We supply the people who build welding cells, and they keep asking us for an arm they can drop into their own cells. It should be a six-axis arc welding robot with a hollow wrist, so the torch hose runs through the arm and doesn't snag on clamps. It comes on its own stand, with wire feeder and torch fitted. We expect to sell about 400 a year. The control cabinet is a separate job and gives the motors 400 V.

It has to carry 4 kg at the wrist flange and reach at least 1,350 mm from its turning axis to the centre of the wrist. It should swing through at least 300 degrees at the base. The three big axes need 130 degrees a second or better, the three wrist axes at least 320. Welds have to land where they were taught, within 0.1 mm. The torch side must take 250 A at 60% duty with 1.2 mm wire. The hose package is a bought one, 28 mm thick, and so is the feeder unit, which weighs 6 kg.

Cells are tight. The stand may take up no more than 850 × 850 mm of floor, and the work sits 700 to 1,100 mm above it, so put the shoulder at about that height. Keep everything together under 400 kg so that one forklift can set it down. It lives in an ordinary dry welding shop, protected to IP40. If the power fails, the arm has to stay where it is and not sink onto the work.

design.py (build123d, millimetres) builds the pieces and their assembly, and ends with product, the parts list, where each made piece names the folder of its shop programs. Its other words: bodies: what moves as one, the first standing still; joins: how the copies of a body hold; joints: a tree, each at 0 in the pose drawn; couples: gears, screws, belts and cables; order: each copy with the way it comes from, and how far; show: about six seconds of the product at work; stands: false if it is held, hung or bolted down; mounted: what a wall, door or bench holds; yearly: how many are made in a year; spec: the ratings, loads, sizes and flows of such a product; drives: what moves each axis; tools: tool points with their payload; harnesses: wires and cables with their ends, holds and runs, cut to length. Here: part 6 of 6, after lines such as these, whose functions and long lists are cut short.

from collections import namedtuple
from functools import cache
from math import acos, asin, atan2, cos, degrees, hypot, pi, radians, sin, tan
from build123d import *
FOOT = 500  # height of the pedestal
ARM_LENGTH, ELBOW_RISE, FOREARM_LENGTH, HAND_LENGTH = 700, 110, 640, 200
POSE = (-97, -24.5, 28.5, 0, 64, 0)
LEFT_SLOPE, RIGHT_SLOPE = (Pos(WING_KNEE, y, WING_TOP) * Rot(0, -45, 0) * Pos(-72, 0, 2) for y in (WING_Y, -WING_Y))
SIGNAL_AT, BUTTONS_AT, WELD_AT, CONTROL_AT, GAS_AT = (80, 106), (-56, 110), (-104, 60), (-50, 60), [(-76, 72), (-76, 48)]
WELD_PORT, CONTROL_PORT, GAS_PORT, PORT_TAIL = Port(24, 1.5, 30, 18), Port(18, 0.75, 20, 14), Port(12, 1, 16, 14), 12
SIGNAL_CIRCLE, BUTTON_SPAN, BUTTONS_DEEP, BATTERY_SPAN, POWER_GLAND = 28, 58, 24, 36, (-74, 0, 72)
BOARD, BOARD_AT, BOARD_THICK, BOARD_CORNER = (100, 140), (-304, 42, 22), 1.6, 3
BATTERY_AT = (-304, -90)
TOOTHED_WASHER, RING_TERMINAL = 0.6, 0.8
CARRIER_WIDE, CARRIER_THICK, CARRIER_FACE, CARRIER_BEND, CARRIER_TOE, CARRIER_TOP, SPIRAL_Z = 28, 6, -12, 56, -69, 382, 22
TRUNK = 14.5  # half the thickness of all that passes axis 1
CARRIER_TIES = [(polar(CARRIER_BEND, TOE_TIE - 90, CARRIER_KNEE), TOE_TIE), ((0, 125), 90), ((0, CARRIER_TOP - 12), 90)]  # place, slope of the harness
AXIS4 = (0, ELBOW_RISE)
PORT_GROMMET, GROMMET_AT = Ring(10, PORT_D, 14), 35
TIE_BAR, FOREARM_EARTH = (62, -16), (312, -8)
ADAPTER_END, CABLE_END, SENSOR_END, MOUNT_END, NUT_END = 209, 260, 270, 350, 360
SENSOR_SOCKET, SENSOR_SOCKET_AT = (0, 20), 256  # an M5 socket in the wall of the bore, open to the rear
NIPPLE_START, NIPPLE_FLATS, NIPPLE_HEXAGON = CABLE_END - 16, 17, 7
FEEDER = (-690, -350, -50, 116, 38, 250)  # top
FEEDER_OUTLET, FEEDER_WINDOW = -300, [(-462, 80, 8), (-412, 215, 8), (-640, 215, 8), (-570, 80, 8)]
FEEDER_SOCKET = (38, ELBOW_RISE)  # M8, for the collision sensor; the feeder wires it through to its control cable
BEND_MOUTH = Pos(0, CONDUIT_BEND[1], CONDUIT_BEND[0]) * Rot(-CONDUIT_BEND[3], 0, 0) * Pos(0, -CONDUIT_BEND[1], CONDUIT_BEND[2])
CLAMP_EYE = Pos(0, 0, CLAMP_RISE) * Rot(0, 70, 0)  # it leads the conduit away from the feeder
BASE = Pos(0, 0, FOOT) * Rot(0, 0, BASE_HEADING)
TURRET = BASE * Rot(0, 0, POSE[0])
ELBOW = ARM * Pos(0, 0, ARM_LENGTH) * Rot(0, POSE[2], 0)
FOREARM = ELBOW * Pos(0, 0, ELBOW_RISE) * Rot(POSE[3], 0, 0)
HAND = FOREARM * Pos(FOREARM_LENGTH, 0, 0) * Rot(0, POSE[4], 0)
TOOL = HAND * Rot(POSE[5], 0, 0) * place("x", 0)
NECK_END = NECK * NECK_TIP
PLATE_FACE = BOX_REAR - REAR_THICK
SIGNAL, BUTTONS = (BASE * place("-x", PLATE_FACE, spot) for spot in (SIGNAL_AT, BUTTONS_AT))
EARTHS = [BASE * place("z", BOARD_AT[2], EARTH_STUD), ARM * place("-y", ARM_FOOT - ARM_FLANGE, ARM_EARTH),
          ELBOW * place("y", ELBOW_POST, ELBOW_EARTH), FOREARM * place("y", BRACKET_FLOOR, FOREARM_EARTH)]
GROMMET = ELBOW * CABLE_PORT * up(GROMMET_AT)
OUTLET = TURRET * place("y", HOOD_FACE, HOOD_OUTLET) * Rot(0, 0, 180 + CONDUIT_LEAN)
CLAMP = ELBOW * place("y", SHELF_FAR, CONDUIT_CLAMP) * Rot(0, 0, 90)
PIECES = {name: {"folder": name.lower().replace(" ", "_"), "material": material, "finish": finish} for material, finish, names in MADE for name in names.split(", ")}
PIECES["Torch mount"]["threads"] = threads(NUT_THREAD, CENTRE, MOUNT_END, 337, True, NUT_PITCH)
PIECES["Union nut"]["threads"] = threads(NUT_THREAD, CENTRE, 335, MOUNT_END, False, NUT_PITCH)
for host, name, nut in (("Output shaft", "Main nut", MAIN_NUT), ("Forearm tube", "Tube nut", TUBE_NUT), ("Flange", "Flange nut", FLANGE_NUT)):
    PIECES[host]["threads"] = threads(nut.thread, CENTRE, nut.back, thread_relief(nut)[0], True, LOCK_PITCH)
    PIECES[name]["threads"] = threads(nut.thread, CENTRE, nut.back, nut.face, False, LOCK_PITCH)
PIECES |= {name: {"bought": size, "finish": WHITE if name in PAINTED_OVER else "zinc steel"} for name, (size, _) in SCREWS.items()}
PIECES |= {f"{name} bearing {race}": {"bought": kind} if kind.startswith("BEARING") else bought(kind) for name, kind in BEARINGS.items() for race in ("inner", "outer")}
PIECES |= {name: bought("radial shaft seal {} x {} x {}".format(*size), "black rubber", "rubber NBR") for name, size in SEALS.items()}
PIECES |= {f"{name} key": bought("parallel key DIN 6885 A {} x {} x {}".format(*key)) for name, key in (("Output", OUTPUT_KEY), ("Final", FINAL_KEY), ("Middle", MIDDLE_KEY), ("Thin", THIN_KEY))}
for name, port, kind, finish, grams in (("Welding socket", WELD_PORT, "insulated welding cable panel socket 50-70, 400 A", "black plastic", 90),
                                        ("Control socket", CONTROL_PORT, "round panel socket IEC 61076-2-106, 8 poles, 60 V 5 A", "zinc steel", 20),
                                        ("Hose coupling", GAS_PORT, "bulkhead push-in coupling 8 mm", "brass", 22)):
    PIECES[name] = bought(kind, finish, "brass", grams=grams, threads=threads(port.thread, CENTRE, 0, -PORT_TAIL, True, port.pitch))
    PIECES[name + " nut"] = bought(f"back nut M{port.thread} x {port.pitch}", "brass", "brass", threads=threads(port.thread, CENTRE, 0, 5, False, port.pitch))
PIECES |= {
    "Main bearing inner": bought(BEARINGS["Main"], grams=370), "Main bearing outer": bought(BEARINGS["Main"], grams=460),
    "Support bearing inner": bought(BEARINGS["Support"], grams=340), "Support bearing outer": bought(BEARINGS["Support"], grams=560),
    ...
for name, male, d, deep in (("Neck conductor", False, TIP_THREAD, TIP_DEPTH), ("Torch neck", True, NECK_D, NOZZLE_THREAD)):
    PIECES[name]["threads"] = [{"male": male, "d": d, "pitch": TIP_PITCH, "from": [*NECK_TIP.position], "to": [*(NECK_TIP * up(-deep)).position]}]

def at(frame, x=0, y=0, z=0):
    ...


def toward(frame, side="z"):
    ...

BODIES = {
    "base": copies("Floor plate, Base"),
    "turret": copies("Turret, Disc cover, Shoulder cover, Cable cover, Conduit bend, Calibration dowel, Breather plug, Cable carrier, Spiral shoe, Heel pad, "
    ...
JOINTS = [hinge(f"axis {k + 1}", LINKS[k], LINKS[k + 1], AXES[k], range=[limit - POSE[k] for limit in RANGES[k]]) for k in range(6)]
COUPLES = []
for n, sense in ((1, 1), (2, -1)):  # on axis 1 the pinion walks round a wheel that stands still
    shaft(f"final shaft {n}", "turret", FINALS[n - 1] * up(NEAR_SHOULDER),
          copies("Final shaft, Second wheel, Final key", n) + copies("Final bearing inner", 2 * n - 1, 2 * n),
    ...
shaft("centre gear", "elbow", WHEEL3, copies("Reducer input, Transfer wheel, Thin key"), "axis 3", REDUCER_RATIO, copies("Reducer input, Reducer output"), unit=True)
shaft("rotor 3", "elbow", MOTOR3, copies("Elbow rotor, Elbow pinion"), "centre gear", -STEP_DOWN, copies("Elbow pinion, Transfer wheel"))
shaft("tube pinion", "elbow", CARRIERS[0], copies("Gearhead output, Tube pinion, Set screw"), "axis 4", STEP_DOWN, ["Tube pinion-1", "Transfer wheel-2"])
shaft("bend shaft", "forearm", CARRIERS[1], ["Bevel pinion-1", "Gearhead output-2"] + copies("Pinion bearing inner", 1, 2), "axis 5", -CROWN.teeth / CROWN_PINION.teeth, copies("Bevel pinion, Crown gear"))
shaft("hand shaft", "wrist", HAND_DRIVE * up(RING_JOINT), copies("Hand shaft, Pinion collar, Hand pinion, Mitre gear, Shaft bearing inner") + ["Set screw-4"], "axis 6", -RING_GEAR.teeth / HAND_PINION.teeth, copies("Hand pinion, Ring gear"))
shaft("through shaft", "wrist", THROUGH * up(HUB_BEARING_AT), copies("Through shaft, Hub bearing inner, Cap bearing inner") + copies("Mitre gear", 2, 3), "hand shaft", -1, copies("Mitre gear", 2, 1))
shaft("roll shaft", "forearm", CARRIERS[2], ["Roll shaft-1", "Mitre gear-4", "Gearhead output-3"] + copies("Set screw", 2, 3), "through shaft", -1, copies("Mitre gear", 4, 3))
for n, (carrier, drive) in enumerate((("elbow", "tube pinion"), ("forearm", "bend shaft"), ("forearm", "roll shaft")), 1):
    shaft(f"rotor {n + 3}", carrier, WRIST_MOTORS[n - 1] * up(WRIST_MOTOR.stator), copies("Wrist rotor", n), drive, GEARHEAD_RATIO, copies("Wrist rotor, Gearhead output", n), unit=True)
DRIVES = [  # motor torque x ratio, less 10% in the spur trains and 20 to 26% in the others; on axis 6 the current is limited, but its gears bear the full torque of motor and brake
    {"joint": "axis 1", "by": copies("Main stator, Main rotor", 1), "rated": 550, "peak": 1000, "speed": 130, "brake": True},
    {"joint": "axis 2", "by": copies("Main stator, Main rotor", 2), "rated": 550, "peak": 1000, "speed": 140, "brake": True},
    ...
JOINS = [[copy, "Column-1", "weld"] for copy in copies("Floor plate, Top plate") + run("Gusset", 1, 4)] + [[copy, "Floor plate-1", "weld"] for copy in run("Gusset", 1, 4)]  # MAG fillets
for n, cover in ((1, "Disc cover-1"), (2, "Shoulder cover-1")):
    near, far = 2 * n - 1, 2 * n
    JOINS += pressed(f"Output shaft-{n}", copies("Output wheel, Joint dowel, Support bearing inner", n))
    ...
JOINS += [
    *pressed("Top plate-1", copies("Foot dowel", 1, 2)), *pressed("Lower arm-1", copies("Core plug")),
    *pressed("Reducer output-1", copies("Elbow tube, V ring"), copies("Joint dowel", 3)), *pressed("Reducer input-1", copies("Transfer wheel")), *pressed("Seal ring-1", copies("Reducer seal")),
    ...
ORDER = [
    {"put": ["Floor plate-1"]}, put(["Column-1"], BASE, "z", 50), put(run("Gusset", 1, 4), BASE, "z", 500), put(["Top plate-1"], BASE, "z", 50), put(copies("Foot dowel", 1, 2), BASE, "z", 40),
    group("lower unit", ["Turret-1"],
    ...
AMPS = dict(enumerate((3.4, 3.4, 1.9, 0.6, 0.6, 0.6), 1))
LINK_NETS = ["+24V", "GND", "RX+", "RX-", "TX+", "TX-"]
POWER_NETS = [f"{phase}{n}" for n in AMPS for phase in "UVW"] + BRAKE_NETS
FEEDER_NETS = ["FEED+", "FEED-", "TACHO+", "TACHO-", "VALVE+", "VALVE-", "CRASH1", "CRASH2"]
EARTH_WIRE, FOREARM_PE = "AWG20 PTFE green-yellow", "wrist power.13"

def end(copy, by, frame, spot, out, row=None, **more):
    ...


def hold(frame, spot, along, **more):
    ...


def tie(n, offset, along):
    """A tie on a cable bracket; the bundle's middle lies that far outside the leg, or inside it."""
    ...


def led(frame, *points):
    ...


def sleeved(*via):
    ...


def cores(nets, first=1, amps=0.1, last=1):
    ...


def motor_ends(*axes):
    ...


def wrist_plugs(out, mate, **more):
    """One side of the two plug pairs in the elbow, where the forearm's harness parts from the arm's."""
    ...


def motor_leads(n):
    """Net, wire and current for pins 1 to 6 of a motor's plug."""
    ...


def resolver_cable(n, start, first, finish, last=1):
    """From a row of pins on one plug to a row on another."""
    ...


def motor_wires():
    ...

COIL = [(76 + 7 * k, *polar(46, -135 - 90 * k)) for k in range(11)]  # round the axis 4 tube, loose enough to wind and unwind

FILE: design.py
SPIRAL = [(-115, -155, SPIRAL_Z + 20), *((x, y, SPIRAL_Z) for x, y in (  # round axis 1; it has 1.7 turns at one end of the range and 2.6 at the other
    (-25, -150), (55, -115), (112, -55), (138, 25), (122, 100), (65, 152), (-15, 168), (-100, 142), (-160, 70), (-160, -18), (-105, -88), (-15, -110), (58, -75), (102, -10), (105, 65), (60, 108), (10, 60)))]
MOTOR_LINES = {
    "ends": {
        "power": end("Base-1", "heavy-duty", BASE * LEFT_SLOPE, (0, 0, 14), "-z", "x", drawn="Power socket-1", amps=16, fitted_in_place=True),
        "earth": end("Earth screw-1", "ring M4", EARTHS[0], (0, 0, TOOTHED_WASHER), "y", "z"),
        "star": {"by": "splice", "at": at(BASE, -318, 70, 84), "along": toward(BASE, "y")},
        "arm earth": end("Arm earth screw-1", "ring M6", EARTHS[1], (0, 0, TOOTHED_WASHER), "y", "z"),
        "elbow earth": end("Arm earth screw-2", "ring M6", EARTHS[2], (0, 0, TOOTHED_WASHER), "x", "z"),
        "release": end("Brake release unit-1", "Micro-Fit 2x2", BUTTONS, (-25, 0, -BUTTONS_DEEP), "-z", "x"),
        "brakes": end("Brake release unit-1", "Micro-Fit 2x6", BUTTONS, (25, 0, -BUTTONS_DEEP), "-z", "x"),
        "lower": {"board": "Measurement board-1", "ref": "J2"}, "upper": {"board": "Measurement board-1", "ref": "J3"}, **motor_ends(1, 2, 3, 4), **wrist_plugs("-z", "Wrist motors")},
    "holds": {
        "buttons": hold(BASE, (-330, -54, 106), "x"), "box": hold(BASE, (-260, -58, 64), (3, -2, 0)), "wing": hold(BASE, (-312, 115, 84), "y"), "inlet": tie(1, TRUNK, "y"), "base": tie(2, TRUNK, "y"),
        **{name: hold(TURRET * Pos(x, CARRIER_FACE + TRUNK, z) * Rot(0, -slope, 0), (0, 0, 0), "x", tie="Cable carrier-1") for name, ((x, z), slope) in zip(("toe", "carrier", "turret"), CARRIER_TIES)},
        "motor 1": hold(TURRET, (-105, -4, 329), "x"), "motor 2": hold(TURRET, (195, -17, 368), "x"), "foot": tie(3, -6, "y"), "head": tie(4, -6, "y"), "elbow": tie(5, 6, "z"),
        "plugs": tie(6, 5, "y")},
    "runs": [
        sleeved("power", 145, *led(BASE, (-305, 180, 62)), "wing", 47, "star", 160, *led(BASE, (-318, 15, 80), (-300, -28, 72)), "box"), ["wing", 110, "earth"], ["foot", 105, "arm earth"],
        ["release", 70, "buttons"], ["brakes", 65, "buttons", 90, "box"], ["lower", 73, "box"], ["upper", 145, "box"],
        sleeved("box", 42, "inlet", 40, "base", 1700, *led(BASE, *SPIRAL), "toe", 103, "carrier", 245, "turret"),
        sleeved("turret", 178, *led(TURRET, (-25, 12, 398), (-56, 0, 355), (-86, -6, 329)), "motor 1", 70, "m1"), sleeved("motor 1", 95, "r1"),
        sleeved("turret", 240, *led(TURRET, (45, -12, 415), (120, -18, 378), (170, -18, 370)), "motor 2", 75, "m2"), sleeved("motor 2", 125, "r2"),
        sleeved("turret", 495, *led(TURRET, (20, 30, 430), (90, 50, 478), (140, 20, 486), (150, -35, 486.5), (150, -150, 486.5)), "foot", 610, "head",
                315, *led(ELBOW, (0, -165, 0), (0, -60, 0)), "elbow"),
        ["elbow", 200, *led(ELBOW, (-8, 74, -48), (-25, 30, -88), (-45, -5, -85)), "m3"], ["elbow", 220, *led(ELBOW, (-8, 76, -50), (-20, 35, -92), (-50, 10, -95)), "r3"],
        sleeved("elbow", 300, *led(ELBOW, (-8, 76, 5), (-35, 45, 42), (-100, -15, 48), (-145, 5, 46)), "m4"),
        ["elbow", 330, *led(ELBOW, (-8, 78, 5), (-35, 42, 46), (-100, -28, 46), (-150, -5, 44)), "r4"],
        sleeved("elbow", 175, *led(ELBOW, (6, 76, -48), (-10, 66, -88), (-50, 52, -104)), "plugs"), ["plugs", 90, "wrist power"], ["plugs", 90, "wrist signals"], ["plugs", 72, "elbow earth"]],
    "wires": motor_wires(),
    "cables": [*(resolver_cable(n, "lower" if n < 3 else "upper", 8 - 7 * (n % 2), f"r{n}") for n in (1, 2, 3, 4)),
               *(resolver_cable(n, "upper", 7 * (n - 3) + 1, "wrist signals", 7 * (n - 5) + 1) for n in (5, 6))]}
WRIST_HARNESS = {  # its sleeved trunk is led through the nose and coiled on the bare tube; the forearm then slides over the coil
    "name": "Wrist motors", "after": "Hose liner-1",
    "ends": {**wrist_plugs("z", "Arm", fitted_in_place=True, after="Hub screw-1"), **{name: plug | {"after": "Hub screw-1"} for name, plug in motor_ends(5, 6).items()},
             "earth": end("Earth screw-2", "ring M4", EARTHS[3], (0, 0, TOOTHED_WASHER), "-x", "z", after="Earth screw-2")},
    "holds": {"rear": hold(ELBOW, (-147, 36, -6), (1, -2, 4)), "port": hold(GROMMET, (0, 0, PORT_GROMMET.width / 2), "z", by="Port grommet-1"),
              "forearm": hold(FOREARM, (185, TIE_BAR[0] + 8.5, TIE_BAR[1]), "x", tie="Forearm-1", after="Root screw-1"), "motor 5": hold(FOREARM, (380, 75, -30), "x")},
    "runs": [["wrist power", 52, "rear"], ["wrist signals", 41, "rear"],
             sleeved("rear", 242, *led(ELBOW, (-125, 8, 20), (-85, -2, 30), (-42, 0, 37), (-12, 0, 28), (14, 0, 36)), "port", 1040, *led(FOREARM, *COIL), "forearm"),
             ["forearm", 75, "m6"], ["forearm", 60, "r6"], ["forearm", 125, "earth"], sleeved("forearm", 205, *led(FOREARM, (270, 74, -30)), "motor 5"), ["motor 5", 55, "m5"], ["motor 5", 51, "r5"]],
    "wires": [["PE", FOREARM_PE, "earth.1", EARTH_WIRE], *([net, f"wrist power.{6 * (n - 5) + k}", f"m{n}.{k}", *wire] for n in (5, 6) for k, (net, *wire) in enumerate(motor_leads(n), 1))],
    "cables": [resolver_cable(n, "wrist signals", 7 * (n - 5) + 1, f"r{n}") for n in (5, 6)]}
BOARD_HARNESSES = [
    {"name": "Serial link", "after": "Hub screw-1",
     "ends": {"socket": end("Connector plate-1", "M23 12", SIGNAL, (0, 0, -14), "-z", drawn="Signal socket-1"), "board": {"board": "Measurement board-1", "ref": "J1"}},
     "runs": [["socket", 110, "board"]], "cables": [{"kind": "3x2x0.14 screened cable", "d": 4.6, "from": "socket", "to": "board", "cores": cores(LINK_NETS, amps=0.5)}]},
    {"name": "Battery", "after": "Hub screw-1",
     "ends": {"pack": end("Battery-1", "lead", BASE, (BATTERY_AT[0], BATTERY_AT[1] + 17, BOARD_AT[2] + 10), "y", "x"), "board": {"board": "Measurement board-1", "ref": "J4"}},
     "runs": [["pack", 75, "board"]], "wires": [["BAT", "pack.1", "board.1", "AWG24 red", 0.02], ["GND", "pack.2", "board.2", "AWG24 black", 0.02]]}]

FLOOR_CABLES = [
    {"name": "Power cable",
     "ends": {"plug": end("Power socket-1", "heavy-duty", BASE * LEFT_SLOPE, POWER_GLAND, "-x", drawn="Power plug-1", amps=16),
              "cabinet": {"by": "open", "at": at(BASE, -800, 230, 9 - FOOT), "out": toward(BASE, "x")}},
     "runs": [["plug", 845, *led(BASE, (-490, 196, -20), (-495, 200, -300), (-620, 220, 12 - FOOT)), "cabinet"]],
     "cables": [{"kind": "25x1.5 screened grey cable", "d": 18.6, "from": "plug", "to": "cabinet",  # numbered black cores, three of them spare
                 "cores": [*([net, str(pin), str(pin), "black", AMPS[int(net[1])] if net[0] in "UVW" else 3] for pin, net in enumerate(POWER_NETS, 1)), ["PE", "PE", "PE", "green-yellow", 0]]}]},
    {"name": "Signal cable",
     "ends": {"plug": end("Signal socket-1", "M23 12", SIGNAL, (0, 37, 41), "y", drawn="Signal plug-1"),
              "cabinet": {"by": "open", "at": at(BASE, -800, 190, 5 - FOOT), "out": toward(BASE, "x")}},
     "runs": [["plug", 845, *led(BASE, (-484, 80, -20), (-490, 100, -320), (-610, 170, 8 - FOOT)), "cabinet"]],
     "cables": [{"kind": "3x2x0.25 screened grey cable", "d": 8, "from": "plug", "to": "cabinet", "cores": cores(LINK_NETS, amps=0.5)}]}]
SERVICES = {"weld": ("Welding socket-1", WELD_AT, "screw", 122, 185), "control": ("Control socket-1", CONTROL_AT, "solder", 104, 170),
            "gas": ("Hose coupling-1", GAS_AT[0], "fitting", 111, 150), "air": ("Hose coupling-2", GAS_AT[1], "fitting", 111, 136)}  # socket, place, terminal, the tails' lengths
WELDING_LINES = {
    "ends": {key: terminal for k, (name, (copy, spot, by, *_)) in enumerate(SERVICES.items()) for key, terminal in (
        (name, end(copy, by, BASE, (PLATE_FACE + PORT_TAIL, *spot), "x", "y")), (name + " in", end("Feeder case-1", by, ELBOW, (FEEDER[1], 96, 150 - 24 * k), "x", "y", after="Feeder bracket screw-1")))},
    "holds": {"services": hold(BASE, (-300, -46, 63), "x"),
              "bend": hold(OUTLET * BEND_MOUTH, (0, 0, -8), "z", by="Conduit bend-1", after="Conduit bend screw-1"),
              "clamp": hold(CLAMP * CLAMP_EYE, (0, 0, 0), "z", by="Conduit clamp-1", after="Feeder bracket screw-1"), "feeder": hold(ELBOW, (-248, 141, 26), (0, -1, 3))},
    "runs": [*(tail for name, (*_, lower, upper) in SERVICES.items() for tail in ([name, lower, "services"], ["feeder", upper, name + " in"])),
             ["services", 43, "box"],
             sleeved("turret", 332, *led(TURRET, (60, 10, 432), (135, 10, 452), (188, 80, 462)), "bend"),
             {"via": ["bend", 1200, *led(TURRET, (230, 170, 627), (190, 220, 700), (50, 270, 760), (-120, 300, 790), (-320, 300, 810), (-460, 260, 880), (-450, 210, 990)), "clamp"], "cover": "conduit 36"},
             sleeved("clamp", 62, "feeder")],
    "wires": [["WELD", f"weld.{pin}", f"weld in.{pin}", "35 mm2 silicone black", 97] for pin in (1, 2)],
    "cables": [{"kind": "8x0.5 robot cable", "d": 7.5, "from": "control", "to": "control in", "cores": [[*core[:4], 2.5 if "FEED" in core[0] else 0.2] for core in cores(FEEDER_NETS)]},
               *({"kind": "PU hose 8x6 black", "d": 8, "from": name, "to": name + " in"} for name in ("gas", "air"))]}
ARM_HARNESS = {  # motor lines and welding lines share one wrap-round sleeve through axis 1; the resolver cables in it are screened
    "name": "Arm", "after": "Hub screw-1",
    **{key: MOTOR_LINES[key] | WELDING_LINES[key] for key in ("ends", "holds")}, **{key: MOTOR_LINES[key] + WELDING_LINES[key] for key in ("runs", "wires", "cables")}}
TORCH_CABLE = {  # one coaxial cable of wire liner, gas passage and power braid, with the collision sensor's lead strapped along it
    "name": "Torch cable", "after": "Sensor screw-1",
    "ends": {"feeder": end("Feeder case-1", "fitting", ELBOW, (FEEDER_OUTLET, *AXIS4), "x"), "torch": end("Power pin-1", "fitting", TOOL, (0, 0, NIPPLE_START), "-z", drawn="Hose nipple-1"),
             "crash": end("Feeder case-1", "M8 3", ELBOW, (FEEDER[1], *FEEDER_SOCKET), "x"), "sensor": end("Collision sensor-1", "M5 3", TOOL, (*SENSOR_SOCKET, SENSOR_SOCKET_AT), "-z")},
    "holds": {"rear strap": hold(ELBOW, (FEEDER_OUTLET + 45, 0, ELBOW_RISE + 4), (6, 0, 1)), "front strap": hold(TOOL, (0, 0, 184), "z")},
    "runs": [["feeder", 46, "rear strap"], ["crash", 85, "rear strap"], ["front strap", 61, "torch"], ["front strap", 55, "sensor"],
             {"via": ["rear strap", 1080, *led(FOREARM, (-175, 0, 45), (-50, 0, 5), (237, -4, -4), (365, -20, -47), (490, -48, -72), (600, -66, -71), (665, -48, -64), (682, -20, -87)),
                      *led(HAND, (150, 0, 0)), "front strap"], "cover": "ties"}],
    "cables": [{"kind": "torsion-rated torch hose package, black", "d": 28, "from": "feeder", "to": "torch"},
               {"kind": "2x0.14 grey robot cable", "d": 3.6, "from": "crash", "to": "sensor", "cores": [["CRASH1", "1", "1", "brown", 0.2], ["CRASH2", "4", "4", "black", 0.2]]}]}
HARNESSES = [ARM_HARNESS, WRIST_HARNESS, *BOARD_HARNESSES, TORCH_CABLE, *FLOOR_CABLES]


def move(seconds, *angles):
    return {"move": {f"axis {k + 1}": angle - POSE[k] for k, angle in enumerate(angles)}, "seconds": seconds}


product = {
    "name": "Six-axis hollow-wrist arc welding robot",
    "yearly": 400,
    "pieces": PIECES, "bodies": BODIES, "joins": JOINS, "joints": JOINTS, "couples": COUPLES, "drives": DRIVES, "order": ORDER, "harnesses": HARNESSES,
    "tools": [{"on": "Flange-1", "at": at(TOOL, z=HAND_LENGTH), "payload_kg": 4}],
    "stands": False, "mounted": ["Floor plate-1"],
    "show": [move(1.5, -120, 15, 20, 30, 45, -60), move(1.5, -75, 15, 20, -30, 45, 60), move(1.5, 75, -10, 10, 0, 60, 0), move(1.5, *POSE)],
    "spec": {"grams": 170000 + 110000 + 15000, "volts": 400, "watts": 600, "ip": 40,  # the arm; pedestal and welding set estimated
             "flows": [{"of": "argon and carbon dioxide", "bar": 0.2, "in": at(TOOL, z=CABLE_END), "out": at(NECK_END, 5.5, 0, 27), "bore": 1.5}]},
}
